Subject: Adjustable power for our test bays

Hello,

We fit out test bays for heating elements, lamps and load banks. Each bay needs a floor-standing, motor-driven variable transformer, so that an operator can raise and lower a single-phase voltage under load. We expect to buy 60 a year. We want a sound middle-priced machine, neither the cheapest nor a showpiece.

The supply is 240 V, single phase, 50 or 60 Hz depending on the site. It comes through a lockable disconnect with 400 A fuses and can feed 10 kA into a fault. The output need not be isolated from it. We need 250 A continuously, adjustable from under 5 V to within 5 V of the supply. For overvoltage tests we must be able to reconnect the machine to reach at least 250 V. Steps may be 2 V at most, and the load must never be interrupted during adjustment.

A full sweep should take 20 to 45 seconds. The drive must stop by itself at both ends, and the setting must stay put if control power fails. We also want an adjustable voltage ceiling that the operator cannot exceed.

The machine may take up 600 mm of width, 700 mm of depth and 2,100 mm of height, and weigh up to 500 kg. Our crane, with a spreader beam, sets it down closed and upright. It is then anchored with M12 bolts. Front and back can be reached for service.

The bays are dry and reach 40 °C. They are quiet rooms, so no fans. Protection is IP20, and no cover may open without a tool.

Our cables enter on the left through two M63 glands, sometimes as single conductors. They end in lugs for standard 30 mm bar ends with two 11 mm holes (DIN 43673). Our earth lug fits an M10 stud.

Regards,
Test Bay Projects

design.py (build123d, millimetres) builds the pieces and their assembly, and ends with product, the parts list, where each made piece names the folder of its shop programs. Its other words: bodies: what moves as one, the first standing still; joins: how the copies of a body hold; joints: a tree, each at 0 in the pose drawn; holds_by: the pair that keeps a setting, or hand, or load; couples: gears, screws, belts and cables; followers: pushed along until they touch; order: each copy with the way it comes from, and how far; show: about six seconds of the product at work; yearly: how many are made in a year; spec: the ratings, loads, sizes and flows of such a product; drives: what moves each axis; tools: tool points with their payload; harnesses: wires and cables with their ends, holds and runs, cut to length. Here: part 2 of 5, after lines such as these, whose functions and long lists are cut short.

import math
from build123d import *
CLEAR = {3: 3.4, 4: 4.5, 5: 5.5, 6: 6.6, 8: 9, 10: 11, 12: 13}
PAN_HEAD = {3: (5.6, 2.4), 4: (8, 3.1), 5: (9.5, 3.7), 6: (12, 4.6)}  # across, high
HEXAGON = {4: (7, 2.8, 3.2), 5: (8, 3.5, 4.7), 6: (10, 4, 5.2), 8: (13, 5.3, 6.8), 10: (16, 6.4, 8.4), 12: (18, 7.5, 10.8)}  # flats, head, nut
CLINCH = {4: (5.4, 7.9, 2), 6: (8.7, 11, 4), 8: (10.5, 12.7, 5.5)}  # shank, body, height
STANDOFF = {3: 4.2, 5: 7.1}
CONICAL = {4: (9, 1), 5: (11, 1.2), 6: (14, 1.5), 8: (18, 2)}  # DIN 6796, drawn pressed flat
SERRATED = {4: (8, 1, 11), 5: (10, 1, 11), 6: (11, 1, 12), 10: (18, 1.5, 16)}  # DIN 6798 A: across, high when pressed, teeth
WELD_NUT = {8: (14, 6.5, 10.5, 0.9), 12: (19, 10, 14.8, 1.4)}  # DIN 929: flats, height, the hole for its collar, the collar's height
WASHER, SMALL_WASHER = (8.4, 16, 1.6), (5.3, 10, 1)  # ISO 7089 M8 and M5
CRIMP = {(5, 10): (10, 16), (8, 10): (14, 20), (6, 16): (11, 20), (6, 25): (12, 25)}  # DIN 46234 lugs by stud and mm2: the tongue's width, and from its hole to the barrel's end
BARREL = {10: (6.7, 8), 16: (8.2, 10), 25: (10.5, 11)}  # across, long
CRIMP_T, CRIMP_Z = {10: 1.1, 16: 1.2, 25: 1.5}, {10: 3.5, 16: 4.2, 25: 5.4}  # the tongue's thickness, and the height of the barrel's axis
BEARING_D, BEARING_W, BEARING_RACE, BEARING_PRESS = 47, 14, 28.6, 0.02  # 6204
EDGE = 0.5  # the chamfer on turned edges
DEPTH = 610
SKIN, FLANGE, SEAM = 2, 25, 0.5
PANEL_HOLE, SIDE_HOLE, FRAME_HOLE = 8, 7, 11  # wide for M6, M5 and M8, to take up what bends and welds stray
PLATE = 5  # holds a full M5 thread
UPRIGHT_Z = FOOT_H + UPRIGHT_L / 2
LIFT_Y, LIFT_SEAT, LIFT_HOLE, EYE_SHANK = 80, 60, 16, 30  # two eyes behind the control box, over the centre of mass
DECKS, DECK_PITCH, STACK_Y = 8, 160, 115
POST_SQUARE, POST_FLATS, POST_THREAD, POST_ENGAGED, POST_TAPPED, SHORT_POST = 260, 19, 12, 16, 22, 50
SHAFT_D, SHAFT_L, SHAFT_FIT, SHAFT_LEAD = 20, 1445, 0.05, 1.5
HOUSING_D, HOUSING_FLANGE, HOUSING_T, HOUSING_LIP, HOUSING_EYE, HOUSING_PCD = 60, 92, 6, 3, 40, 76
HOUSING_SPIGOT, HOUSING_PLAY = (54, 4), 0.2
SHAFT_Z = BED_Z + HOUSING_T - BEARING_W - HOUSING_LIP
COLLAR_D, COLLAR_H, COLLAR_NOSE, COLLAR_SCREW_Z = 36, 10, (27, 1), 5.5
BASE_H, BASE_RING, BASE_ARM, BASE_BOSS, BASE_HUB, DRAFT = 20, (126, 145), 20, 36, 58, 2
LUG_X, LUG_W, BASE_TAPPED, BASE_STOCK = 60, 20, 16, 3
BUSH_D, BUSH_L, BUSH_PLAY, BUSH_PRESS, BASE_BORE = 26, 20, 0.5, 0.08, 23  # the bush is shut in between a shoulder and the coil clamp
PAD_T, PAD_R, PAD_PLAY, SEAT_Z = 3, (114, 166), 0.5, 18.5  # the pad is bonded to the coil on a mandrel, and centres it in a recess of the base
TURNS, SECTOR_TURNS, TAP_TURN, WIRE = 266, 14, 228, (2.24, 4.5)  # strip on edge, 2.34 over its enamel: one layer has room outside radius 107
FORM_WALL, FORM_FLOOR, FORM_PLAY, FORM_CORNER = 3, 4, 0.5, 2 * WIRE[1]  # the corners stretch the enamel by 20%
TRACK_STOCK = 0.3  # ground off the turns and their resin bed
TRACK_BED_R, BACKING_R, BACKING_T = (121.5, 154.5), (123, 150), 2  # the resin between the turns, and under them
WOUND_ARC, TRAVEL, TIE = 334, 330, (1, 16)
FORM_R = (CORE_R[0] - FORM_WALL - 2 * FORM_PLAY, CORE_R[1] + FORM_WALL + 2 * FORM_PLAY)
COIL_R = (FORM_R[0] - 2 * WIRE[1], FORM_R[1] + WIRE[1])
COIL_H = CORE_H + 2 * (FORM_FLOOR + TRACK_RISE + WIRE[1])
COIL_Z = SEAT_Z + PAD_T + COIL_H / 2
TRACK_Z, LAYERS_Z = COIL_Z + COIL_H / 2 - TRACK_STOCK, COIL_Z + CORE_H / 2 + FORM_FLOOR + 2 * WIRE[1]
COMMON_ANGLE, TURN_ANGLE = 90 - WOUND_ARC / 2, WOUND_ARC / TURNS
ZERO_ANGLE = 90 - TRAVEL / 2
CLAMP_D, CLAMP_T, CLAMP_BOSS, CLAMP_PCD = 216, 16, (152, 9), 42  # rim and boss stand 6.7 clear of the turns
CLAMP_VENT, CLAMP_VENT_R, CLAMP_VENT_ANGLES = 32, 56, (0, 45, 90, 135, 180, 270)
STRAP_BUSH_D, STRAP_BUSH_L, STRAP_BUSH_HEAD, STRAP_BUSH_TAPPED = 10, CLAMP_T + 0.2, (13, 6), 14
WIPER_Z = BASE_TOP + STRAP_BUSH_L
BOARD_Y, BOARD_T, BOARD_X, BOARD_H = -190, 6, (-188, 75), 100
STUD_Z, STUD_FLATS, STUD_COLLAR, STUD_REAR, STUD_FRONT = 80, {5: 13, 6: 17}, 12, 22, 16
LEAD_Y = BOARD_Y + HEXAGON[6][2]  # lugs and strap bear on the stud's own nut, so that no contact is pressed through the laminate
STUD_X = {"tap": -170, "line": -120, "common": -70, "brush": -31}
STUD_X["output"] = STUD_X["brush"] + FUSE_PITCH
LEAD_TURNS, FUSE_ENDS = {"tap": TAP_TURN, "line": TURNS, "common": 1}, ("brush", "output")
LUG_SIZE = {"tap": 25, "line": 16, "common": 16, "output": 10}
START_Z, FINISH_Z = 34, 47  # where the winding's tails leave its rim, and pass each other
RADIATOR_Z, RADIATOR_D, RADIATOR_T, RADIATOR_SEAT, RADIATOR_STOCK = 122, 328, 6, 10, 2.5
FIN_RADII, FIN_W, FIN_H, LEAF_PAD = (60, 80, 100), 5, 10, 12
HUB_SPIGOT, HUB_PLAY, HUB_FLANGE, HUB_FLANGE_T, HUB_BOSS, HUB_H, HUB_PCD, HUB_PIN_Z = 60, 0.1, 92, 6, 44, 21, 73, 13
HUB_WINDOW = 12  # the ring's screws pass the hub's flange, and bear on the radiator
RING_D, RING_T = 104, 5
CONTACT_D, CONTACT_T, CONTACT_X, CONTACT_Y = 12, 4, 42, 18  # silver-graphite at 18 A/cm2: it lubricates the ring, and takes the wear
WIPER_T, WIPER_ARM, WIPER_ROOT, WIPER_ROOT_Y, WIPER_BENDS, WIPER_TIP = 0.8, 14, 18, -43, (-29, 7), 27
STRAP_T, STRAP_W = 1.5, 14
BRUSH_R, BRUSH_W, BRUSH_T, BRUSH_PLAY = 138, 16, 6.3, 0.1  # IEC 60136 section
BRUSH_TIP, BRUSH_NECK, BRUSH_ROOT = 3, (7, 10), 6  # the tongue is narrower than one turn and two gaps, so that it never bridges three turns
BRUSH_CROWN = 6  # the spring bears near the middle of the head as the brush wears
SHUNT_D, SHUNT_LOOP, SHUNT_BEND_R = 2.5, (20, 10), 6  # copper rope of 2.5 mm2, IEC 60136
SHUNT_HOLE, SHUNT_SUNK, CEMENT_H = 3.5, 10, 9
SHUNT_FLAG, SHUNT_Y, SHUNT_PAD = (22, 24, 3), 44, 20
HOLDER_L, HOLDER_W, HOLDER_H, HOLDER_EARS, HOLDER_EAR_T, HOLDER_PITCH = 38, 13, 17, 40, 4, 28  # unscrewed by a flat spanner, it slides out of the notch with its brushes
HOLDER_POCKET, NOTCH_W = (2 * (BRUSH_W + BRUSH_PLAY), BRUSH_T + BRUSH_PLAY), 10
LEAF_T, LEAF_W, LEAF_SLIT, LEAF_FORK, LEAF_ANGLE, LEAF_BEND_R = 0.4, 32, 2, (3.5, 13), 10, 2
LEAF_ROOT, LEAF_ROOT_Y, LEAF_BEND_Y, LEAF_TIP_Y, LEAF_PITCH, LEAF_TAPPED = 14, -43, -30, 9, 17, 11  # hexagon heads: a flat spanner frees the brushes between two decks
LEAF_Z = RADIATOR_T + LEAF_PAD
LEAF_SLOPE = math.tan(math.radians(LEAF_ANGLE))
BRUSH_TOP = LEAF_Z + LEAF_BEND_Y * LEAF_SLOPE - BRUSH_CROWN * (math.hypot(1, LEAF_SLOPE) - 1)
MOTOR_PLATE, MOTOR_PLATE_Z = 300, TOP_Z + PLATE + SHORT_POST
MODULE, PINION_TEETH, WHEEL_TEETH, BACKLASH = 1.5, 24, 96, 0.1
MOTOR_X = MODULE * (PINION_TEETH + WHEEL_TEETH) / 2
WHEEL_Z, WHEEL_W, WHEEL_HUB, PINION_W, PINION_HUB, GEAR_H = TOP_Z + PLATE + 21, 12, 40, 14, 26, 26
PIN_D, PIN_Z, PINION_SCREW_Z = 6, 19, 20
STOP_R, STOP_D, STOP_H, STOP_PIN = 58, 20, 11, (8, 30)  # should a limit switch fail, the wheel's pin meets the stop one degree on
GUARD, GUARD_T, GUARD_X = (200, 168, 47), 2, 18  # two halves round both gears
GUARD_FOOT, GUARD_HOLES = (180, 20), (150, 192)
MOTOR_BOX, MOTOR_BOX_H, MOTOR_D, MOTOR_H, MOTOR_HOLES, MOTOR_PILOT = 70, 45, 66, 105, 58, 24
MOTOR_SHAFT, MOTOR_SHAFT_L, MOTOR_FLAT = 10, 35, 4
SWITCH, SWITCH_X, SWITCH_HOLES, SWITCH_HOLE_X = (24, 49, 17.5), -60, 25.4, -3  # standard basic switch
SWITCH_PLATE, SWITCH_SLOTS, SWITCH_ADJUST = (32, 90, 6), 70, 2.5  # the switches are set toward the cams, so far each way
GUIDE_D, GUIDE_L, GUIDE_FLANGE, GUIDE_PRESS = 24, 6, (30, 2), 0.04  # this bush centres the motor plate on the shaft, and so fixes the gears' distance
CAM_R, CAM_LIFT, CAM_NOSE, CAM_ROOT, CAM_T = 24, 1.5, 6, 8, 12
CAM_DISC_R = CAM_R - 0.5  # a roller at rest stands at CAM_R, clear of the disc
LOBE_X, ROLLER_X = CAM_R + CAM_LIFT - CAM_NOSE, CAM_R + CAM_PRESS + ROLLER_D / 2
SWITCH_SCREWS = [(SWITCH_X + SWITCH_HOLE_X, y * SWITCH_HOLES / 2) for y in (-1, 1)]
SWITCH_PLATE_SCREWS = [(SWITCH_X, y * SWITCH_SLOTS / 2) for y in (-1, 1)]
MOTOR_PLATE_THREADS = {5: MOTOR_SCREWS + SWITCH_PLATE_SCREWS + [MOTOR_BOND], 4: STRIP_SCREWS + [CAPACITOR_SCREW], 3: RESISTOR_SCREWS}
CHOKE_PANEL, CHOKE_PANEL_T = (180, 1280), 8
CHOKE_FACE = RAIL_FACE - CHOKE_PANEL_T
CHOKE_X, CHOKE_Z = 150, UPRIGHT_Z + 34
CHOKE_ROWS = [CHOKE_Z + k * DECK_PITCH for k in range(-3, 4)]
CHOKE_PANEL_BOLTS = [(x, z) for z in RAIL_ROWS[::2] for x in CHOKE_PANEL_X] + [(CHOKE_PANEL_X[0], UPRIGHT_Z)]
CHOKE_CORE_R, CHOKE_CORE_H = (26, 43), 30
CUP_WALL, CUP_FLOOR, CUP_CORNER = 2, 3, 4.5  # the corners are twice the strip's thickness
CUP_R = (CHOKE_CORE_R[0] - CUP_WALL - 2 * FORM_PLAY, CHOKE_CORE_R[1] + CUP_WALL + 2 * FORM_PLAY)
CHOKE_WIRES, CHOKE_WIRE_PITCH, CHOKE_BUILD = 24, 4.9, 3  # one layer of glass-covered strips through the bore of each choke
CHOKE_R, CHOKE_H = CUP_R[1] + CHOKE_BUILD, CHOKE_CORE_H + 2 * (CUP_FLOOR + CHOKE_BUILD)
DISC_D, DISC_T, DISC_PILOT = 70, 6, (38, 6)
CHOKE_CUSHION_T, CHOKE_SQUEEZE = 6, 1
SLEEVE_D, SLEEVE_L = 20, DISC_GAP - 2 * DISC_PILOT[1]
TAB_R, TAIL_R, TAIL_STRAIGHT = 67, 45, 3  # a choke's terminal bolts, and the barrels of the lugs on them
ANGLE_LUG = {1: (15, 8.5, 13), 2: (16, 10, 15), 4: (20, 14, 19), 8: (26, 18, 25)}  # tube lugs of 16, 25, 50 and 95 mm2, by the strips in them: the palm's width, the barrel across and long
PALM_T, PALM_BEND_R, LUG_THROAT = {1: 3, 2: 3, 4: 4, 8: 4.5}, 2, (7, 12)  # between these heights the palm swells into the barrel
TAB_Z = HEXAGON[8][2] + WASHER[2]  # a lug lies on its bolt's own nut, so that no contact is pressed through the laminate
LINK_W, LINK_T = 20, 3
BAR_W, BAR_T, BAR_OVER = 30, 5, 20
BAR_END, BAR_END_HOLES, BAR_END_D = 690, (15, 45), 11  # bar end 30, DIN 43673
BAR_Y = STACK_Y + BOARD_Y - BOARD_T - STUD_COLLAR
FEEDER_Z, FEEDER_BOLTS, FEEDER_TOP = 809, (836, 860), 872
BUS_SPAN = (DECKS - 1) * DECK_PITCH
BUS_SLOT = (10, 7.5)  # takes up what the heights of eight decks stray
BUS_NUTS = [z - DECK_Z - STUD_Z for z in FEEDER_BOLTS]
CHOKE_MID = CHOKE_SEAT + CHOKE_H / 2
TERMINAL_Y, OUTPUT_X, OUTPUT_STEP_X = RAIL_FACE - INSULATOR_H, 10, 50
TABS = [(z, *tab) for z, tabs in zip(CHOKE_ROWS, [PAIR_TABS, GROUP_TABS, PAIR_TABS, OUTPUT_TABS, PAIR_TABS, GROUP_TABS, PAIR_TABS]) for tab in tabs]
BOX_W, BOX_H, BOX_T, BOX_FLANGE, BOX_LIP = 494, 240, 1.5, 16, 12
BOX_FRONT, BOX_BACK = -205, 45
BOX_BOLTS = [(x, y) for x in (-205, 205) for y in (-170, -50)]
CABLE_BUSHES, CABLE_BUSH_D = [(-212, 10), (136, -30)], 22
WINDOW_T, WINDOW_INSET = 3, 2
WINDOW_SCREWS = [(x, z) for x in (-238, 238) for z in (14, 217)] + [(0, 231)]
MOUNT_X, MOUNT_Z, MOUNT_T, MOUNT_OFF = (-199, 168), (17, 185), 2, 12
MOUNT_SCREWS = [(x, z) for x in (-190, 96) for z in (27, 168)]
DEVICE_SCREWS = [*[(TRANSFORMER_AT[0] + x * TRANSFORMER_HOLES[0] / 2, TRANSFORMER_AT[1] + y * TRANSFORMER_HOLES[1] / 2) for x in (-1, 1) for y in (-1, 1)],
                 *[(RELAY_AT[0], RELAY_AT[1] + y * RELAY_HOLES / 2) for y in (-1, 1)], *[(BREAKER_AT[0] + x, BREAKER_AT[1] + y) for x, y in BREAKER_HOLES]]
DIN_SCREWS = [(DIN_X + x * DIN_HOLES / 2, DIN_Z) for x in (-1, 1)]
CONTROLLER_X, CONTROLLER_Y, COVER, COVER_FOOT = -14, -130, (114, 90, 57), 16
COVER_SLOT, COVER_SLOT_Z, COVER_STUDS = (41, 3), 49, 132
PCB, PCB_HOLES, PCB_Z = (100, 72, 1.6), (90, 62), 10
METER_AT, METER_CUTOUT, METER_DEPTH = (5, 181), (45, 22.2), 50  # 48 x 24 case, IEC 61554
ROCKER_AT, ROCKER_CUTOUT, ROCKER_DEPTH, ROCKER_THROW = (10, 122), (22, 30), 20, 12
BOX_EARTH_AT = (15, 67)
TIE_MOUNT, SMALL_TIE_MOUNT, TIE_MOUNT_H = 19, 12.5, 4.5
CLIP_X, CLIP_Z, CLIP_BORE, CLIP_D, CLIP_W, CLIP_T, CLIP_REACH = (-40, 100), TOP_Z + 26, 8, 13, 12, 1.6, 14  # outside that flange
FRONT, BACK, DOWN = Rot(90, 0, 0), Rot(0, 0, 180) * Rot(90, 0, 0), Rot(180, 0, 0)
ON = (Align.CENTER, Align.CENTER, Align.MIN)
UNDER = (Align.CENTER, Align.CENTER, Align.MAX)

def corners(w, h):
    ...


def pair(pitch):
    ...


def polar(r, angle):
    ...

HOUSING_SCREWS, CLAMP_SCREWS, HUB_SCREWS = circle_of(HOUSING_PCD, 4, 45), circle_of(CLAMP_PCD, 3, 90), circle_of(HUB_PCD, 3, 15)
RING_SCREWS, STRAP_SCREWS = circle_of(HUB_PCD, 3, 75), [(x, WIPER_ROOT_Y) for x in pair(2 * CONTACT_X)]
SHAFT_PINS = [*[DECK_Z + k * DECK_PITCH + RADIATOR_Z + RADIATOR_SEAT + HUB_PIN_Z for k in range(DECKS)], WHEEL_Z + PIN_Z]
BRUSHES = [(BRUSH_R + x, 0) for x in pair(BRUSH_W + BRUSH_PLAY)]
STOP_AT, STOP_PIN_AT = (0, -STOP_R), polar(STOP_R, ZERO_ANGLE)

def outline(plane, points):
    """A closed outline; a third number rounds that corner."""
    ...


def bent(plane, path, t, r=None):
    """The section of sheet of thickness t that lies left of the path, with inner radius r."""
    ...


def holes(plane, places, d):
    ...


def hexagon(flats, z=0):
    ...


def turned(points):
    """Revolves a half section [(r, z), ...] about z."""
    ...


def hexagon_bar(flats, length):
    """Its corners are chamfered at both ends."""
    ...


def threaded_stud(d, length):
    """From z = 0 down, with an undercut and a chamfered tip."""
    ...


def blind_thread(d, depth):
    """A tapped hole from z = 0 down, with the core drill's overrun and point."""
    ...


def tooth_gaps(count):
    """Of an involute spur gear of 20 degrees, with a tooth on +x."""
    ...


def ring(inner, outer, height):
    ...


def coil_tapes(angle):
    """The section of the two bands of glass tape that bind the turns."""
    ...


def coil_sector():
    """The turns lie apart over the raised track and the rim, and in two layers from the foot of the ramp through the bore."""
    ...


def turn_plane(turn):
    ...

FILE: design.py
def coil_tail(name, root, aside=0):
    """The strip runs on from its turn through root [(r, z), ...], outward, flat round to below its stud, and up into the lug."""
    plane, size, on_edge = turn_plane(LEAD_TURNS[name]), LUG_SIZE[name], FORM_CORNER + WIRE[1] / 2
    x, y, z = STUD_X[name] + aside, LEAD_Y + CRIMP_Z[size], root[-1][1]
    knee = min(r for r in (x / plane.x_dir.X, y / plane.x_dir.Y) if r > 0)
    tip = STUD_Z - CRIMP[6, size][1] + BARREL[size][1] - COIL_Z
    points = [*[plane.from_local_coords(p) for p in (*root, (knee, z))], Vector(x, y, z), Vector(x, y, tip)]
    with BuildPart() as tail:
        with BuildLine():
            FilletPolyline(*points, radius=[*[on_edge for _ in root[1:]], WIRE[1], on_edge])
        with BuildSketch(Plane(points[0], x_dir=plane.z_dir, z_dir=points[1] - points[0])):
            Rectangle(*WIRE)
        sweep()
    return tail.part


def make_winding():  # drawn as ground; grinding and polishing are steps of the track bed, and the silver follows them
    """Wound from the line stud to the tap stud, and from there to the common stud: its four ends are the leads, so that nothing is joined on the coil.
    The tapes run on across the unwound gap, and keep the end turns from spreading."""
    rim, corner, bottom = COIL_R[1] - WIRE[1] / 2, FORM_R[1] - FORM_CORNER, (WIRE[1] - COIL_H) / 2
    start, finish = [(rim, -TIE[1] / 2), (rim, START_Z - COIL_Z)], [(rim, bottom + rim - corner), (rim, FINISH_Z - COIL_Z)]
    with BuildPart() as winding:
        revolve(coil_tapes(COMMON_ANGLE + WOUND_ARC), Axis.Z, 360 - WOUND_ARC)
        sector = coil_sector()
        with PolarLocations(0, TURNS // SECTOR_TURNS, COMMON_ANGLE, WOUND_ARC):
            add(sector, clean=False)
        with BuildSketch(turn_plane(TAP_TURN)), Locations((corner, -TIE[1] / 2 - TIE[0])):
            Rectangle(COIL_H, COIL_H, align=(Align.MIN, Align.MAX))
        extrude(amount=0.6 * WIRE[0], both=True, clean=False, mode=Mode.SUBTRACT)
        add([coil_tail("line", start), coil_tail("tap", [(corner - TIE[0], bottom)], -WIRE[0] / 2), coil_tail("tap", start, WIRE[0] / 2), coil_tail("common", finish)], clean=False)
    return winding.part


def track_bed(stock=0):
    """Resin under and between the turns, from the first to the last; they lie on z = 0."""
    (inner, outer), (near, far), top = TRACK_BED_R, BACKING_R, WIRE[1] - TRACK_STOCK + stock
    first = COMMON_ANGLE + TURN_ANGLE / 2
    with BuildPart() as bed:
        revolve(outline(Plane.XZ.rotated((0, 0, first)), [(inner, top), (inner, 0), (near, 0), (near, -BACKING_T), (far, -BACKING_T), (far, 0), (outer, 0), (outer, top)]), Axis.Z, WOUND_ARC - TURN_ANGLE)
        with PolarLocations(BRUSH_R, TURNS, first, WOUND_ARC):
            Box(outer - inner + 2, *WIRE, align=ON, mode=Mode.SUBTRACT)
    return bed.part


def make_track_bed():  # it holds each turn, and is ground with them to one plane before they are silvered
    return track_bed()


def make_coil_clamp():
    """Its boss seats on the hub, and its rim presses the coil on the pad through the cushion."""
    with BuildPart() as clamp:
        Cylinder(CLAMP_BOSS[0] / 2, CLAMP_BOSS[1], align=ON)
        with Locations((0, 0, CLAMP_BOSS[1])):
            Cylinder(CLAMP_D / 2, CLAMP_T - CLAMP_BOSS[1], align=ON)
        Hole(BASE_BORE / 2)
        with Locations(*CLAMP_SCREWS):
            Hole(CLEAR[6] / 2)
        with Locations(*[polar(CLAMP_VENT_R, a) for a in CLAMP_VENT_ANGLES]):
            Hole(CLAMP_VENT / 2)
        with Locations(*STRAP_SCREWS):
            Hole(STRAP_BUSH_D / 2)
    return clamp.part


def make_strap_bush():
    """Pressed up through the coil clamp, and a little longer: spring and strap are screwed down on its end, metal on metal."""
    r, top = (STRAP_BUSH_D + BUSH_PRESS) / 2, STRAP_BUSH_L
    with BuildPart() as bush:
        with Locations((0, 0, -STRAP_BUSH_HEAD[1])):
            add(hexagon_bar(*STRAP_BUSH_HEAD))
        add(turned([(0, 0), (r, 0), (r, top - EDGE), (r - EDGE / 2, top), (0, top)]))
        with Locations((0, 0, top)):
            add(blind_thread(5, STRAP_BUSH_TAPPED), mode=Mode.SUBTRACT)
    return bush.part


def make_collector_spring():
    """A fork whose arms press two contacts up against the collector ring."""
    rise = RADIATOR_Z - RING_T - CONTACT_T - WIPER_T - WIPER_Z
    x, root = CONTACT_X - WIPER_ARM / 2, WIPER_ROOT_Y + WIPER_ROOT / 2
    with BuildPart() as spring:
        extrude(bent(Plane.YZ, [(root - WIPER_ROOT, 0), (WIPER_BENDS[0], 0), (WIPER_BENDS[1], rise), (WIPER_TIP, rise)], WIPER_T, 2), x + WIPER_ARM, both=True)
        extrude(outline(Plane.XY, [(-x, root, 3), (x, root, 3), (x, WIPER_TIP), (-x, WIPER_TIP)]), 2 * rise, mode=Mode.SUBTRACT)
        extrude(holes(Plane.XY, STRAP_SCREWS, CLEAR[5]), WIPER_T, mode=Mode.SUBTRACT)
    return spring.part


def make_collector_contact():
    with BuildPart() as contact:
        Cylinder(CONTACT_D / 2, CONTACT_T, align=ON)
        chamfer(contact.edges().sort_by(Axis.Z)[-1], EDGE)
    return contact.part


def make_output_strap():
    """From the collector spring, over the unwound gap, to the brush stud."""
    x, z, w = STUD_X["brush"], STUD_Z - WIPER_Z - WIPER_T, WIPER_ROOT / 2
    with BuildPart() as strap:
        extrude(bent(Plane.YZ, [(WIPER_ROOT_Y, STRAP_T), (LEAD_Y, STRAP_T), (LEAD_Y, z - w)], STRAP_T), STRAP_W / 2, both=True)
        extrude(outline(Plane.XZ.offset(-LEAD_Y), [(0, z - w), (0, z + w), (x - w, z + w, 2), (x - w, z - w, 2)]), -STRAP_T)
        with BuildSketch(), Locations((0, WIPER_ROOT_Y)):
            RectangleRounded(2 * CONTACT_X + WIPER_ARM, WIPER_ROOT, 2)
            with GridLocations(2 * CONTACT_X, 0, 2, 1):
                Circle(CLEAR[5] / 2, mode=Mode.SUBTRACT)
        extrude(amount=STRAP_T)
        extrude(holes(Plane.XZ.offset(-LEAD_Y), [(x, z)], CLEAR[6]), -STRAP_T, mode=Mode.SUBTRACT)
    return strap.part


def make_terminal_board():
    with BuildPart() as board:
        with BuildSketch():
            with Locations((sum(BOARD_X) / 2, BOARD_H / 2)):
                RectangleRounded(BOARD_X[1] - BOARD_X[0], BOARD_H, 5)
            with Locations(*[(x, STUD_Z) for x in STUD_X.values()], *[(x, BASE_H / 2) for x in pair(2 * LUG_X)]):
                Circle(CLEAR[6] / 2, mode=Mode.SUBTRACT)
        extrude(amount=BOARD_T)
    return board.part


def board_stud(d):
    """A hexagon collar that stands on z = 0, with M6 behind it and a thread of d before it."""
    with BuildPart() as stud:
        add(hexagon_bar(STUD_FLATS[d], STUD_COLLAR))
        add(threaded_stud(6, STUD_REAR))
        with Locations(Pos(0, 0, STUD_COLLAR) * DOWN):
            add(threaded_stud(d, STUD_FRONT))
    return stud.part


def make_terminal_stud():
    return board_stud(6)


def make_fuse_stud():
    return board_stud(5)


# ================================================================ rotor
def radiator_casting():
    """A disc with cooling rings, raised seats for the hub, the brush spring and the shunt, and a notch for the brushes; with stock on what is turned."""
    boss, seat, rim = HUB_FLANGE / 2 + 3, RADIATOR_SEAT + RADIATOR_STOCK, RADIATOR_D / 2 + RADIATOR_STOCK
    lean, w, top = FIN_H * math.tan(math.radians(DRAFT)), FIN_W / 2, RADIATOR_T + FIN_H
    fins = [p for r in FIN_RADII for p in ((r - w - lean, RADIATOR_T, 3), (r - w, top, 1.5), (r + w, top, 1.5), (r + w + lean, RADIATOR_T, 3))]
    with BuildPart() as radiator:
        add(turned([(0, -RADIATOR_STOCK), (0, seat), (boss - 2, seat), (boss, RADIATOR_T, 2.5), *fins, (rim, RADIATOR_T), (rim + lean, -RADIATOR_STOCK)]))
        with BuildSketch(Plane.XY.offset(RADIATOR_T)):
            with Locations((BRUSH_R, LEAF_ROOT_Y)):
                RectangleRounded(LEAF_W + 1, LEAF_ROOT + 1, 4)
            with Locations((BRUSH_R, SHUNT_Y)):
                Circle(SHUNT_PAD / 2)
        pads = extrude(amount=LEAF_PAD + RADIATOR_STOCK, taper=DRAFT)
        fillet([e for e in radiator.edges().filter_by_position(Axis.Z, RADIATOR_T - 0.1, RADIATOR_T + 0.1) if pads.distance_to(e) < 0.01], 3)
        with BuildSketch(Plane.XY.offset(RADIATOR_T)), Locations((RADIATOR_D / 2, 0)):
            SlotCenterToCenter(RADIATOR_D - 2 * (BRUSH_R - BRUSH_W), NOTCH_W)
        extrude(amount=-RADIATOR_T - RADIATOR_STOCK, taper=DRAFT, mode=Mode.SUBTRACT)
    return radiator.part


def make_radiator():  # live, and tinned for its joints: it carries the brushes' current to the collector ring, and their heat to the air
    bore, rim, clear = HUB_SPIGOT / 2, RADIATOR_D / 2, HUB_FLANGE / 2 + 6
    with BuildPart() as radiator:
        add(radiator_casting())
        add(turned([(bore, 0), (rim - EDGE, 0), (rim, EDGE), (rim, LEAF_Z), (clear, LEAF_Z), (clear, RADIATOR_SEAT), (bore, RADIATOR_SEAT)]), mode=Mode.INTERSECT)
        with Locations(*RING_SCREWS):
            Hole(CLEAR[5] / 2)
        with Locations(*HUB_SCREWS):
            Hole(5 / 2)
        with Locations((BRUSH_R, SHUNT_Y, LEAF_Z)):
            add(blind_thread(5, LEAF_TAPPED), mode=Mode.SUBTRACT)
        with Locations(*[(BRUSH_R, y) for y in pair(HOLDER_PITCH)]):
            Hole(4 / 2)
        with Locations(*[(BRUSH_R + x, LEAF_ROOT_Y, LEAF_Z) for x in pair(LEAF_PITCH)]):
            add(blind_thread(4, LEAF_TAPPED), mode=Mode.SUBTRACT)
    return radiator.part


def make_rotor_hub():
    """Insulates the radiator from the shaft, to which a cross pin fixes its angle and height; its flange bears on z = 0."""
    bore, spigot, foot, boss = (SHAFT_D + SHAFT_FIT) / 2, (HUB_SPIGOT - HUB_PLAY) / 2, -RADIATOR_SEAT - RING_T, HUB_BOSS / 2
    with BuildPart() as hub:
        add(turned([(bore, foot + EDGE), (bore + EDGE, foot), (spigot - EDGE, foot), (spigot, foot + EDGE), (spigot, 0), (HUB_FLANGE / 2, 0), (HUB_FLANGE / 2, HUB_FLANGE_T),
                    (boss, HUB_FLANGE_T, 2), (boss, HUB_H - EDGE), (boss - EDGE, HUB_H), (bore + 2 * EDGE, HUB_H), (bore, HUB_H - 2 * EDGE)]))
        with Locations(*HUB_SCREWS):
            Hole(CLEAR[5] / 2)
        extrude(holes(Plane.XY, RING_SCREWS, HUB_WINDOW), HUB_FLANGE_T, mode=Mode.SUBTRACT)
        extrude(holes(Plane.XZ.rotated((0, 0, -ZERO_ANGLE)), [(0, HUB_PIN_Z)], PIN_D), HUB_BOSS, both=True, mode=Mode.SUBTRACT)
    return hub.part


def make_collector_ring():
    """The contacts run on its underside, z = 0."""
    with BuildPart() as collector:
        add(ring(HUB_SPIGOT / 2, RING_D / 2, RING_T))
        chamfer(collector.edges().filter_by(GeomType.CIRCLE), EDGE)
        with Locations(*RING_SCREWS):
            Hole(5 / 2)
    return collector.part


def make_brush_holder():
    """A box for two brushes, screwed by its ears under the radiator at z = 0."""
    with BuildPart() as holder:
        Box(HOLDER_L, HOLDER_EARS, HOLDER_EAR_T, align=UNDER)
        fillet(holder.edges().filter_by(Axis.Z), 4)
        Box(HOLDER_L, HOLDER_W, HOLDER_H, align=UNDER)
        Box(*HOLDER_POCKET, HOLDER_H, align=UNDER, mode=Mode.SUBTRACT)
        with GridLocations(0, HOLDER_PITCH, 1, 2):
            Hole(CLEAR[4] / 2)
    return holder.part


def make_brush():
    """The tip is a parallel tongue, which keeps its width as it wears; the shunt is cemented into the crowned head."""
    y, tip, (low, high), top = BRUSH_T / 2, BRUSH_TIP / 2, BRUSH_NECK, RADIATOR_Z + BRUSH_TOP - TRACK_Z
    shoulder = top - BRUSH_CROWN + math.sqrt(BRUSH_CROWN ** 2 - y ** 2)
    with BuildPart() as brush:
        with BuildSketch(Plane.YZ) as section:
            with BuildLine():
                Polyline((-y, shoulder), (-y, high), (-tip, low), (-tip, 0), (tip, 0), (tip, low), (y, high), (y, shoulder))
                ThreePointArc((y, shoulder), (0, top), (-y, shoulder))
            make_face()
            fillet(section.vertices().group_by(Axis.Y)[1], BRUSH_ROOT)
        extrude(amount=BRUSH_W / 2, both=True)
        with Locations((0, 0, top)):
            Hole(SHUNT_HOLE / 2, SHUNT_SUNK)
    return brush.part


def make_shunt_cement():
    return ring(SHUNT_D / 2, SHUNT_HOLE / 2, CEMENT_H)


def make_brush_spring():
    """A finger for each brush, forked round its shunt. The tips land on the radiator when 4 of the tongue's 5.5 are worn away."""
    with BuildPart() as spring:
        extrude(bent(Plane.YZ, [(LEAF_ROOT_Y - LEAF_ROOT / 2, 0), (LEAF_BEND_Y, 0), (LEAF_TIP_Y, (LEAF_BEND_Y - LEAF_TIP_Y) * LEAF_SLOPE)], LEAF_T, LEAF_BEND_R), LEAF_W / 2, both=True)
        with BuildSketch():
            SlotOverall(-2 * LEAF_ROOT_Y - LEAF_ROOT, LEAF_SLIT, rotation=90)
            with Locations(*[(x - BRUSH_R, LEAF_TIP_Y) for x, _ in BRUSHES]):
                SlotOverall(2 * LEAF_FORK[1], LEAF_FORK[0], rotation=90)
            with Locations(*[(x, LEAF_ROOT_Y) for x in pair(LEAF_PITCH)]):
                Circle(CLEAR[4] / 2)
        extrude(amount=LEAF_PAD, both=True, mode=Mode.SUBTRACT)
    return spring.part


# ================================================================ shaft and drive
def make_shaft():
    """The pin holes of all rotors and of the gear wheel are drilled in one line."""
    with BuildPart() as shaft:
        Cylinder(SHAFT_D / 2, SHAFT_L, align=ON)
        chamfer(shaft.edges().filter_by(GeomType.CIRCLE), SHAFT_LEAD)
        extrude(holes(Plane.XZ, [(0, z - SHAFT_Z) for z in SHAFT_PINS], PIN_D), SHAFT_D, both=True, mode=Mode.SUBTRACT)
    return shaft.part


def bearing_cup(spigot):
    """A flanged cup, open at z = 0, where it may go on as a spigot of this length."""
    top, seat, flange, r = BEARING_W + HOUSING_LIP, (BEARING_D - BEARING_PRESS) / 2, HOUSING_FLANGE / 2, HOUSING_SPIGOT[0] / 2
    mouth = [(seat, EDGE - spigot), (seat + EDGE, -spigot), *([(r - EDGE, -spigot), (r, EDGE - spigot), (r, 0)] if spigot else [])]
    with BuildPart() as housing:
        add(turned([*mouth, (flange - EDGE, 0), (flange, EDGE), (flange, HOUSING_T), (HOUSING_D / 2, HOUSING_T), (HOUSING_D / 2, top - 2 * EDGE),
                    (HOUSING_D / 2 - 2 * EDGE, top), (HOUSING_EYE / 2, top), (HOUSING_EYE / 2, BEARING_W), (seat, BEARING_W)]))
        with Locations(*HOUSING_SCREWS):
            Hole(CLEAR[5] / 2)
    return housing.part


def make_bearing_housing():
    return bearing_cup(HOUSING_SPIGOT[1])


def make_insulating_housing():  # of laminate: the shaft is earthed at its upper end only
    return bearing_cup(0)


def bore_of(d, height):
    """The inner edge of a hub's half section, downward, with a lead-in at each end."""
    return [(d / 2 + EDGE, height), (d / 2, height - EDGE), (d / 2, EDGE), (d / 2 + EDGE, 0)]


def make_shaft_collar():
    """Its nose, on z = 0, touches the bearing's inner ring alone."""
    nose, step, r = COLLAR_NOSE[0] / 2, COLLAR_NOSE[1], COLLAR_D / 2
    with BuildPart() as collar:
        add(turned([*bore_of(SHAFT_D + SHAFT_FIT, COLLAR_H), (nose, 0), (nose, step), (r - EDGE, step), (r, step + EDGE), (r, COLLAR_H - EDGE), (r - EDGE, COLLAR_H)]))
        extrude(holes(Plane.YZ, [(0, COLLAR_SCREW_Z)], 5), COLLAR_D, mode=Mode.SUBTRACT)
    return collar.part


def gear_blank(count, width, hub, bore):
    tip, r = MODULE * (count + 2) / 2, hub / 2
    return turned([*bore_of(bore, GEAR_H), (tip, 0), (tip, width), (r, width, 1), (r, GEAR_H - EDGE), (r - EDGE, GEAR_H)])


def make_gear_wheel():
    with BuildPart() as wheel:
        add(gear_blank(WHEEL_TEETH, WHEEL_W, WHEEL_HUB, SHAFT_D + SHAFT_FIT))
        extrude(holes(Plane.XZ, [(0, PIN_Z)], PIN_D), WHEEL_HUB, both=True, mode=Mode.SUBTRACT)
        extrude(holes(Plane.XY, [STOP_PIN_AT], STOP_PIN[0]), WHEEL_W, mode=Mode.SUBTRACT)
        extrude(tooth_gaps(WHEEL_TEETH), GEAR_H, mode=Mode.SUBTRACT)
    return wheel.part


def make_end_stop():  # keeps the brushes from running off the track
    bore, r = CLEAR[5] / 2, STOP_D / 2
    return turned([(bore, 0), (r, 0), (r, STOP_H - EDGE), (r - EDGE, STOP_H), (bore, STOP_H)])


def make_pinion():
    with BuildPart() as pinion:
        add(gear_blank(PINION_TEETH, PINION_W, PINION_HUB, MOTOR_SHAFT))
        extrude(tooth_gaps(PINION_TEETH), PINION_W, mode=Mode.SUBTRACT)
        extrude(holes(Plane.YZ, [(0, PINION_SCREW_Z)], 5), PINION_HUB, mode=Mode.SUBTRACT)
    return pinion.part


def make_gear_guard():
    """The front half of a fence between top plate and motor plate."""
    (w, d, h), (foot_w, foot), relief = GUARD, GUARD_FOOT, 3 * GUARD_T
    x, y = w / 2, -d / 2
    with BuildPart() as guard:
        extrude(bent(Plane.XY.offset(relief), [(-x, -SEAM), (-x, y), (x, y), (x, -SEAM)], GUARD_T), h - relief)
        extrude(bent(Plane.YZ, [(y - foot, 0), (y + GUARD_T, 0), (y + GUARD_T, h)], GUARD_T), foot_w / 2, both=True)
        extrude(holes(Plane.XY, [(u, -GUARD_HOLES[1] / 2) for u in pair(GUARD_HOLES[0])], CLEAR[5]), GUARD_T, mode=Mode.SUBTRACT)
    return guard.part


def make_limit_cam():
    """A disc with one lobe on +x."""
    with BuildPart() as cam:
        with BuildSketch() as plan:
            Circle(CAM_DISC_R)
            with Locations((LOBE_X, 0)):
                Circle(CAM_NOSE)
            fillet([v for v in plan.vertices() if abs(v.Y) > EDGE], CAM_ROOT)
            Circle((SHAFT_D + SHAFT_FIT) / 2, mode=Mode.SUBTRACT)
        extrude(amount=CAM_T / 2, both=True)
        extrude(holes(Plane.YZ, [(0, 0)], 6), -CAM_R, mode=Mode.SUBTRACT)
    return cam.part


def make_switch_plate():
    """Carries both limit switches, and slides toward the shaft, whose axis is the origin."""
    with BuildPart() as plate:
        with BuildSketch():
            with Locations((SWITCH_X, 0)):
                RectangleRounded(*SWITCH_PLATE[:2], 3)
            with Locations(*SWITCH_SCREWS):
                Circle(4 / 2, mode=Mode.SUBTRACT)
            with Locations(*SWITCH_PLATE_SCREWS):
                SlotCenterToCenter(2 * SWITCH_ADJUST, SWITCH_PLATE[2], mode=Mode.SUBTRACT)
        extrude(amount=SWITCH_PLATE[2])
    return plate.part


def make_motor_plate():
    with BuildPart() as plate:
        with BuildSketch():
            RectangleRounded(MOTOR_PLATE, MOTOR_PLATE, 15)
            Circle(GUIDE_D / 2, mode=Mode.SUBTRACT)
            with Locations(*corners(POST_SQUARE, POST_SQUARE)):
                Circle(CLEAR[POST_THREAD] / 2, mode=Mode.SUBTRACT)
            with Locations((MOTOR_X, 0)):
                Circle(MOTOR_PILOT / 2, mode=Mode.SUBTRACT)
            for d, places in MOTOR_PLATE_THREADS.items():
                with Locations(*places):
                    Circle(d / 2, mode=Mode.SUBTRACT)
        extrude(amount=PLATE)
    return plate.part


# ================================================================ chokes and bars
def make_choke_panel():
    """Drawn in the cabinet's x and height."""
    with BuildPart() as panel:
        with BuildSketch():
            with Locations((CHOKE_X, UPRIGHT_Z)):
                RectangleRounded(*CHOKE_PANEL, 6)
            with Locations(*CHOKE_PANEL_BOLTS):
                Circle(FRAME_HOLE / 2, mode=Mode.SUBTRACT)
            with Locations(*[(CHOKE_X, z) for z in CHOKE_ROWS]):
                Circle(CLEAR[8] / 2, mode=Mode.SUBTRACT)
            with Locations(*[Pos(CHOKE_X, z) * Pos(*polar(TAB_R, a)) for z, a, *_ in TABS]):
                Circle(CLEAR[8] / 2, mode=Mode.SUBTRACT)
        extrude(amount=CHOKE_PANEL_T)
    return panel.part


def make_choke_core():
    return ring(*CHOKE_CORE_R, CHOKE_CORE_H)


def make_choke_cup():
    """A half shell that keeps the strip off the edges of the core, whose middle is the origin."""
    (inner, outer), floor, rim = CUP_R, CHOKE_CORE_H / 2, FORM_PLAY / 2
    top = floor + CUP_FLOOR
    return turned([(outer, rim), (outer - FORM_PLAY, top, CUP_CORNER), (inner + FORM_PLAY, top, CUP_CORNER), (inner, rim), (inner + CUP_WALL, rim),
                   (CHOKE_CORE_R[0] - FORM_PLAY, floor, FORM_PLAY), (CHOKE_CORE_R[1] + FORM_PLAY, floor, FORM_PLAY), (outer - CUP_WALL, rim)])


def bundle(strips):
    """The section of so many strips in a lug's barrel: they lie in one pile, or from four in two."""
    piles = 1 if strips < 4 else 2
    return strips // piles * WIRE[0], piles * WIRE[1]


def choke_tail(strips, turns, tab):
    """The strips of these turns leave the rim side by side, and are gathered into the lug in the direction tab."""
    (deep, wide), barrel = bundle(strips * len(turns)), ANGLE_LUG[strips * len(turns)][2]
    neck, share = Rot(0, 0, tab) * Pos(TAIL_R, 0, TAB_Z + LUG_THROAT[1] + barrel + TAIL_STRAIGHT - CHOKE_MID), wide / len(turns)
    with BuildPart() as tail:
        with Locations(neck):
            Box(deep, wide, barrel + TAIL_STRAIGHT, align=UNDER)
        for k, turn in enumerate(turns):
            for z in (0, -CHOKE_CORE_H / 2):
                with BuildSketch(Rot(0, 0, turn) * Pos(CHOKE_R - TIE[0], 0, z)):
                    Rectangle(CHOKE_BUILD, (strips - 1) * CHOKE_WIRE_PITCH + WIRE[1])
            with BuildSketch(neck * Pos(0, (k + 0.5) * share - wide / 2)):
                Rectangle(deep, share)
            loft(ruled=True)
    return tail.part


def choke_winding(strips):
    """Wound with so many strips in hand. Its two halves meet at the tap, on +x, and lie between each other on the far side.
    Every strip of the start, of the finish and of both halves at the tap is brought out as a tail."""
    (inner, outer), turns = CUP_R, CHOKE_WIRES // strips
    step = 360 / turns
    end = (turns // 4 + 0.5) * step
    with BuildPart() as winding:
        with BuildSketch(Plane.XZ), Locations(((inner + outer) / 2, 0)):
            RectangleRounded(outer - inner + 2 * CHOKE_BUILD, CHOKE_H, CUP_CORNER + CHOKE_BUILD)
            RectangleRounded(outer - inner, CHOKE_H - 2 * CHOKE_BUILD, CUP_CORNER, mode=Mode.SUBTRACT)
        revolve(axis=Axis.Z)
        with BuildSketch():
            Circle(inner + 2)
            with PolarLocations(outer, turns, step / 2), GridLocations(0, CHOKE_WIRE_PITCH, 1, strips):
                Rectangle(outer + inner, WIRE[1])
        extrude(amount=CHOKE_H, both=True, mode=Mode.INTERSECT)
        with Locations((0, 0, -TIE[1] / 2)):
            add(ring(outer, outer + TIE[0], TIE[1]))
        add([choke_tail(strips, [-end], -90), choke_tail(strips, [end], 90), choke_tail(strips, pair(step), 0)])
    return winding.part


def make_pair_choke_winding():  # 12 + 12 turns of 10 mm2, joins two decks
    return choke_winding(1)


def make_group_choke_winding():  # 6 + 6 turns of 20 mm2, joins two pairs
    return choke_winding(2)


def make_output_choke_winding():  # 3 + 3 turns of 40 mm2, joins the two groups
    return choke_winding(4)


def make_choke_disc():
    with BuildPart() as disc:
        Cylinder(DISC_D / 2, DISC_T, align=ON)
        Cylinder(DISC_PILOT[0] / 2, DISC_PILOT[1], align=UNDER)
        Hole(CLEAR[8] / 2)
    return disc.part


def make_choke_cushion():  # takes up what the winding's height strays
    return ring((DISC_PILOT[0] + PAD_PLAY) / 2, DISC_D / 2, CHOKE_CUSHION_T)


def make_choke_sleeve():  # insulates the bolt, and keeps its force off the winding
    return ring(CLEAR[8] / 2, SLEEVE_D / 2, SLEEVE_L)


def link(chokes):
    """From a centre tap at the origin to the near end of the choke so many places on."""
    w, y = LINK_W / 2, chokes * DECK_PITCH - TAB_R
    with BuildPart() as bar:
        extrude(outline(Plane.XY, [(-w, -w - 2, 3), (w, -w - 2, 3), (w, y - w, 5), (TAB_R + w + 2, y - w, 3), (TAB_R + w + 2, y + w, 3), (-w, y + w, 15)]), LINK_T / 2, both=True)
        with Locations((0, 0), (TAB_R, y)):
            Hole(CLEAR[8] / 2)
    return bar.part


def make_short_link():
    return link(1)


def make_long_link():
    return link(2)


def make_bus_bar():
    """Its lowest slot is the origin."""
    with BuildPart() as bar:
        with BuildSketch():
            with Locations((0, BUS_SPAN / 2)):
                RectangleRounded(BAR_W, BUS_SPAN + 2 * BAR_OVER, 3)
                with GridLocations(0, DECK_PITCH, 1, DECKS):
                    SlotOverall(*BUS_SLOT, rotation=90, mode=Mode.SUBTRACT)
            with Locations(*[(0, y) for y in BUS_NUTS]):
                Circle(CLINCH[8][0] / 2, mode=Mode.SUBTRACT)
        extrude(amount=BAR_T)
    return bar.part

def make_feeder_bar():
    """From the middle of a bus bar, over the rail, to a field terminal; drawn in the cabinet's y and height."""
    with BuildPart() as bar:
        extrude(bent(Plane.YZ, [(TERMINAL_Y, BAR_END), (TERMINAL_Y, FEEDER_Z), (BAR_Y - BAR_T, FEEDER_Z), (BAR_Y - BAR_T, FEEDER_TOP)], BAR_T), BAR_W / 2, both=True)
        extrude(holes(Plane.XZ, [(0, z) for z in FEEDER_BOLTS], CLEAR[8]), DEPTH, mode=Mode.SUBTRACT)
        extrude(holes(Plane.XZ, [(0, UPRIGHT_Z)], FRAME_HOLE), DEPTH, mode=Mode.SUBTRACT)
        extrude(holes(Plane.XZ, [(0, BAR_END + z) for z in BAR_END_HOLES], BAR_END_D), DEPTH, mode=Mode.SUBTRACT)
    return bar.part


def make_output_bar():
    """From the last choke's tap to the output terminal; drawn where it stands."""
    tap, y = CHOKE_X - TAB_R, CHOKE_FACE - TAB_Z - PALM_T[8]
    with BuildPart() as bar:
        extrude(bent(Plane.XY.offset(CHOKE_Z), [(OUTPUT_X - BAR_W / 2, TERMINAL_Y - BAR_T), (OUTPUT_STEP_X + BAR_T, TERMINAL_Y - BAR_T), (OUTPUT_STEP_X + BAR_T, y - BAR_T), (tap + 12, y - BAR_T)], BAR_T), BAR_W / 2, both=True)
        with Locations((OUTPUT_X, TERMINAL_Y - BAR_T / 2, BAR_END)):
            Box(BAR_W, BAR_T, CHOKE_Z - BAR_END, align=ON)
        extrude(holes(Plane.XZ, [(tap, CHOKE_Z)], CLEAR[8]), DEPTH, mode=Mode.SUBTRACT)
        extrude(holes(Plane.XZ, [(OUTPUT_X, UPRIGHT_Z)], FRAME_HOLE), DEPTH, mode=Mode.SUBTRACT)
        extrude(holes(Plane.XZ, [(OUTPUT_X, BAR_END + z) for z in BAR_END_HOLES], BAR_END_D), DEPTH, mode=Mode.SUBTRACT)
    return bar.part


# ================================================================ control box
def make_box_hood():
    """Top and sides in one, with flanges that frame the window."""
    x, relief = BOX_W / 2, 3 * BOX_T
    with BuildPart() as hood:
        extrude(bent(Plane.XZ.offset(-BOX_BACK), [(x, 0), (x, BOX_H), (-x, BOX_H), (-x, 0)], BOX_T), BOX_BACK - BOX_FRONT - relief)
        side = extrude(bent(Plane.XY, [(x - BOX_FLANGE, BOX_FRONT), (x, BOX_FRONT), (x, BOX_FRONT + BOX_FLANGE)], BOX_T), BOX_H - relief, mode=Mode.PRIVATE)
        add(side)
        mirror(side, Plane.YZ)
        extrude(bent(Plane.YZ, [(BOX_FRONT + BOX_FLANGE, BOX_H), (BOX_FRONT, BOX_H), (BOX_FRONT, BOX_H - BOX_FLANGE)], BOX_T), x - BOX_FLANGE - SEAM, both=True)
        extrude(holes(Plane.XZ.offset(-BOX_FRONT), WINDOW_SCREWS, CLINCH[4][0]), -BOX_T, mode=Mode.SUBTRACT)
        with BuildSketch(Plane.YZ.offset(x)):
            with Locations(METER_AT):
                Rectangle(*METER_CUTOUT)
            with Locations(ROCKER_AT):
                Rectangle(*ROCKER_CUTOUT)
            with Locations(BOX_EARTH_AT):
                Circle(5 / 2)
        extrude(amount=-BOX_T, mode=Mode.SUBTRACT)
    return hood.part


def make_box_tray():
    """Floor, back wall and front lip, welded into the hood."""
    x, top = BOX_W / 2 - BOX_T, BOX_H - BOX_T
    with BuildPart() as tray:
        extrude(bent(Plane.YZ, [(BOX_FRONT + 3 * BOX_T, 0), (BOX_BACK, 0), (BOX_BACK, top)], BOX_T), x, both=True)
        fillet(tray.edges().filter_by(Axis.Y).group_by(Axis.Z)[-1], 2)
        extrude(bent(Plane.YZ, [(BOX_FRONT, BOX_LIP), (BOX_FRONT, 0), (BOX_FRONT + BOX_LIP, 0)], BOX_T), x - BOX_FLANGE, both=True)
        with BuildSketch():
            with Locations(*BOX_BOLTS):
                Circle(CLEAR[6] / 2)
            with Locations(*CABLE_BUSHES):
                Circle(CABLE_BUSH_D / 2 + 1)
            with Locations((CONTROLLER_X, CONTROLLER_Y)):
                with Locations(*corners(*PCB_HOLES)):
                    Circle(STANDOFF[3] / 2)
                with GridLocations(COVER_STUDS, 0, 2, 1):
                    Circle(4 / 2)
        extrude(amount=BOX_T, mode=Mode.SUBTRACT)
        extrude(holes(Plane.XZ.offset(-BOX_BACK), MOUNT_SCREWS, STANDOFF[5]), BOX_T, mode=Mode.SUBTRACT)
    return tray.part


def make_window():
    with BuildPart() as pane:
        with BuildSketch():
            with Locations((0, BOX_H / 2)):
                RectangleRounded(BOX_W - 2 * WINDOW_INSET, BOX_H - 2 * WINDOW_INSET, 2)
            with Locations(*WINDOW_SCREWS):
                Circle(5 / 2, mode=Mode.SUBTRACT)
        extrude(amount=WINDOW_T)
    return pane.part


def make_mounting_plate():
    """Its face is z = 0."""
    with BuildPart() as plate:
        with BuildSketch():
            with Locations((sum(MOUNT_X) / 2, sum(MOUNT_Z) / 2)):
                RectangleRounded(MOUNT_X[1] - MOUNT_X[0], MOUNT_Z[1] - MOUNT_Z[0], 2)
            with Locations(*MOUNT_SCREWS):
                Circle(CLEAR[5] / 2, mode=Mode.SUBTRACT)
            with Locations(*DIN_SCREWS, *DEVICE_SCREWS):
                Circle(CLINCH[4][0] / 2, mode=Mode.SUBTRACT)
        extrude(amount=-MOUNT_T)
    return plate.part


def make_controller_cover():
    """A hat over the board, open at the back; the slot lets its warm air out."""
    (w, d, h), relief = COVER, 3 * BOX_T
    x = w / 2
    with BuildPart() as cover:
        extrude(bent(Plane.XZ.offset(-d / 2), [(x + COVER_FOOT, BOX_T), (x, BOX_T), (x, h - BOX_T), (-x, h - BOX_T), (-x, BOX_T), (-x - COVER_FOOT, BOX_T)], BOX_T), d - relief)
        extrude(bent(Plane.YZ, [(0, h - BOX_T), (-d / 2, h - BOX_T), (-d / 2, 1)], BOX_T), x - relief, both=True)
        with Locations((0, (BOX_T - d) / 2, 1)):
            Box(w, BOX_T, h - BOX_T - relief - 1, align=ON)
        with BuildSketch(Plane.XZ.offset(d / 2)), Locations((0, COVER_SLOT_Z - BOX_T)):
            SlotOverall(*COVER_SLOT)
        extrude(amount=-BOX_T, mode=Mode.SUBTRACT)
        extrude(holes(Plane.XY, [(u, 0) for u in pair(COVER_STUDS)], CLEAR[4]), BOX_T, mode=Mode.SUBTRACT)
    return cover.part


def make_controller_board():
    with BuildPart() as board:
        with BuildSketch():
            Rectangle(*PCB[:2])
            with Locations(*corners(*PCB_HOLES)):
                Circle(3.2 / 2, mode=Mode.SUBTRACT)
        extrude(amount=PCB[2])
    return board.part


# ================================================================ bought: fastenings
def shank(d, length):
    return [(0, -length), (d / 2 - 0.5, -length), (d / 2, 0.5 - length), (d / 2, 0)]


def make_pan_screw(d, length):
    head, high = PAN_HEAD[d]
    with BuildPart() as screw:
        revolve(outline(Plane.XZ, [*shank(d, length), (head / 2, 0), (head / 2, high, 0.55 * high), (0, high)]), Axis.Z)
        with BuildSketch(Plane.XY.offset(high)):
            Rectangle(head / 2, d / 5)
            Rectangle(d / 5, head / 2)
        extrude(amount=-0.6 * high, mode=Mode.SUBTRACT)
    return screw.part


def make_cap_screw(d, length):
    with BuildPart() as screw:
        revolve(outline(Plane.XZ, [*shank(d, length), (0.75 * d + 0.5, 0), (0.75 * d + 0.5, d), (0, d)]), Axis.Z)
        extrude(hexagon(d - 1, d), -0.55 * d, mode=Mode.SUBTRACT)
    return screw.part


def make_set_screw(d, length):
    with BuildPart() as screw:
        revolve(outline(Plane.XZ, [*shank(d, length), (0, 0)]), Axis.Z)
        extrude(hexagon(d / 2), -d / 2, mode=Mode.SUBTRACT)
    return screw.part


def make_bolt(d, length):
    with BuildPart() as bolt:
        revolve(outline(Plane.XZ, [*shank(d, length), (0, 0)]), Axis.Z)
        extrude(hexagon(HEXAGON[d][0]), HEXAGON[d][1])
    return bolt.part


def make_nut(d):
    with BuildPart() as nut:
        extrude(hexagon(HEXAGON[d][0]), HEXAGON[d][2])
        Hole(d / 2)
    return nut.part


def make_weld_nut(d):
    flats, high, hole, collar = WELD_NUT[d]
    with BuildPart() as nut:
        extrude(hexagon(flats), high)
        Cylinder(hole / 2 - 0.05, collar, align=UNDER)
        Hole(d / 2)
    return nut.part


def make_conical_washer(d):
    return ring(d / 2 + 0.2, CONICAL[d][0] / 2, CONICAL[d][1])


def make_serrated_washer(d):  # bites through paint and zinc, and so earths what it lies on
    across, high, teeth = SERRATED[d]
    with BuildPart() as washer:
        add(ring(d / 2 + 0.2, across / 2, high))
        with PolarLocations(across / 2, teeth):
            Box((across - d) / 2, 0.5, high, align=ON, mode=Mode.SUBTRACT)
    return washer.part


def make_washer(bore, across, t):
    return ring(bore / 2, across / 2, t)


def make_crimp_lug(d, size, strips=0):
    """Its hole is the origin, and its barrel points to -y; on strips of the winding it is drawn as crimped."""
    (across, reach), (barrel, length), t, axis = CRIMP[d, size], BARREL[size], CRIMP_T[size], (0, CRIMP_Z[size])
    mouth = Plane.XZ.offset(reach)
    with BuildPart() as lug:
        Cylinder(across / 2, t, align=ON)
        Box(barrel - t, reach - length + t, t, align=(Align.CENTER, Align.MAX, Align.MIN))
        extrude(holes(mouth, [axis], barrel), -length)
        with BuildSketch(mouth), Locations(axis):
            if strips:
                Rectangle(WIRE[1], strips * WIRE[0])
            else:
                Circle(barrel / 2 - t)
        extrude(amount=-length, mode=Mode.SUBTRACT)
        Hole(d / 2 + 0.2)
    return lug.part


def make_angle_lug(strips):
    """Its palm lies on z = 0 and its barrel stands upright, drawn as crimped; the choke's axis is the origin."""
    (width, barrel, length), t, (low, high) = ANGLE_LUG[strips], PALM_T[strips], LUG_THROAT
    with BuildPart() as lug:
        extrude(bent(Plane.XZ, [(TAIL_R - t / 2, low), (TAIL_R - t / 2, 0), (TAB_R, 0)], t, PALM_BEND_R), width / 2, both=True)
        with Locations((TAB_R, 0)):
            Cylinder(width / 2, t, align=ON)
            Hole(WASHER[0] / 2)
        with BuildSketch(Pos(TAIL_R, 0, low)):
            Rectangle(t, width)
        with BuildSketch(Pos(TAIL_R, 0, high)):
            Rectangle(t, barrel - t)
        loft()
        with Locations((TAIL_R, 0, low)):
            Cone(t / 3, barrel / 2, high - low, align=ON)
        with BuildSketch(Pos(TAIL_R, 0, high)):
            Circle(barrel / 2)
            Rectangle(*bundle(strips), mode=Mode.SUBTRACT)
        extrude(amount=length)
    return lug.part


def make_clinch_nut(d, knurl=0):
    hole, body, high = CLINCH[d]
    with BuildPart() as nut:
        Cylinder(body / 2, high, align=ON)
        Cylinder((hole + knurl) / 2, 0.9, align=UNDER)
        Hole(d / 2)
    return nut.part


def make_pin(d, length):
    with BuildPart() as pin:
        Cylinder(d / 2, length, align=ON)
        chamfer(pin.edges().sort_by(Axis.Z)[-1], 0.5)
    return pin.part


def make_spring_pin(d, length):  # ISO 8752
    with BuildPart() as pin:
        add(make_pin(d, length))
        Hole(0.3 * d)
        Box(d, 0.8, length, align=(Align.MIN, Align.CENTER, Align.MIN), mode=Mode.SUBTRACT)
    return pin.part


def make_eye_bolt():  # DIN 580 M12, with a long shank that passes right through its nut
    with BuildPart() as bolt:
        revolve(outline(Plane.XZ, [*shank(POST_THREAD, EYE_SHANK), (15, 0), (15, 5), (11, 10), (0, 10)]), Axis.Z)
        with BuildSketch(Plane.XZ), Locations((0, 28)):
            Circle(27)
            Circle(15, mode=Mode.SUBTRACT)
        eye = extrude(amount=6, both=True, mode=Mode.PRIVATE)
        add(eye.solid().fillet(5, eye.edges().filter_by(GeomType.CIRCLE)))
    return bolt.part


def make_tie_mount(size):
    with BuildPart() as mount:
        Box(size, size, 1.5, align=ON)
        Box(9, 4, TIE_MOUNT_H, align=ON)
        with Locations((0, 0, 1.5)):
            Box(5, 4, 1.8, align=ON, mode=Mode.SUBTRACT)
    return mount.part


def make_cable_clip():  # DIN 3016, lined with rubber
    """Its screw is the origin; the wires pass along x."""
    eye = [(CLIP_REACH, CLIP_D / 2)]
    with BuildPart() as clip:
        extrude(outline(Plane.XY, [(-CLIP_W / 2, -CLIP_W / 2, 3), (CLIP_W / 2, -CLIP_W / 2, 3), (CLIP_W / 2, CLIP_REACH), (-CLIP_W / 2, CLIP_REACH)]), CLIP_T)
        extrude(holes(Plane.YZ, eye, CLIP_D), CLIP_W / 2, both=True)
        extrude(holes(Plane.YZ, eye, CLIP_BORE), CLIP_W, both=True, mode=Mode.SUBTRACT)
        Hole(CLEAR[5] / 2)
    return clip.part


def make_grommet(hole, grip, bore):
    r = hole / 2
    with BuildPart() as grommet:
        revolve(outline(Plane.XZ, [(bore / 2, 2), (r + 3, 2, 1), (r + 3, 0), (r, 0), (r, -grip), (r + 0.7, -grip), (r - 0.5, -grip - 3), (r - 2.5, -grip - 3), (r - 2.5, 0), (bore / 2, 0.5)]), Axis.Z)
    return grommet.part


# ================================================================ bought: units
def make_brush_shunt():
    """Two slack copper ropes in one pressed flag, which lies on z = 0."""
    (w, length, t), (reach, rise), foot = SHUNT_FLAG, SHUNT_LOOP, BRUSH_TOP - SHUNT_SUNK - LEAF_Z
    with BuildPart() as shunt:
        with BuildSketch(), Locations((0, SHUNT_Y)):
            with Locations((0, (w - length) / 2)):
                RectangleRounded(w, length, 1)
            Circle(CLEAR[5] / 2, mode=Mode.SUBTRACT)
        extrude(amount=t)
        for x, _ in BRUSHES:
            with BuildLine(Plane.YZ.offset(x - BRUSH_R)):
                FilletPolyline((0, foot), (0, rise), (reach, t / 2), (SHUNT_Y - w / 2, t / 2), radius=SHUNT_BEND_R)
            with BuildSketch(Plane.XY.offset(foot)), Locations((x - BRUSH_R, 0)):
                Circle(SHUNT_D / 2)
            sweep()
    return shunt.part


def make_guide_bush():
    bore, r, (flange, t) = (SHAFT_D + SHAFT_FIT) / 2, (GUIDE_D + GUIDE_PRESS) / 2, GUIDE_FLANGE
    return turned([(bore, t), (bore, EDGE - GUIDE_L), (bore + EDGE, -GUIDE_L), (r - EDGE, -GUIDE_L), (r, EDGE - GUIDE_L), (r, 0), (flange / 2, 0), (flange / 2, t)])
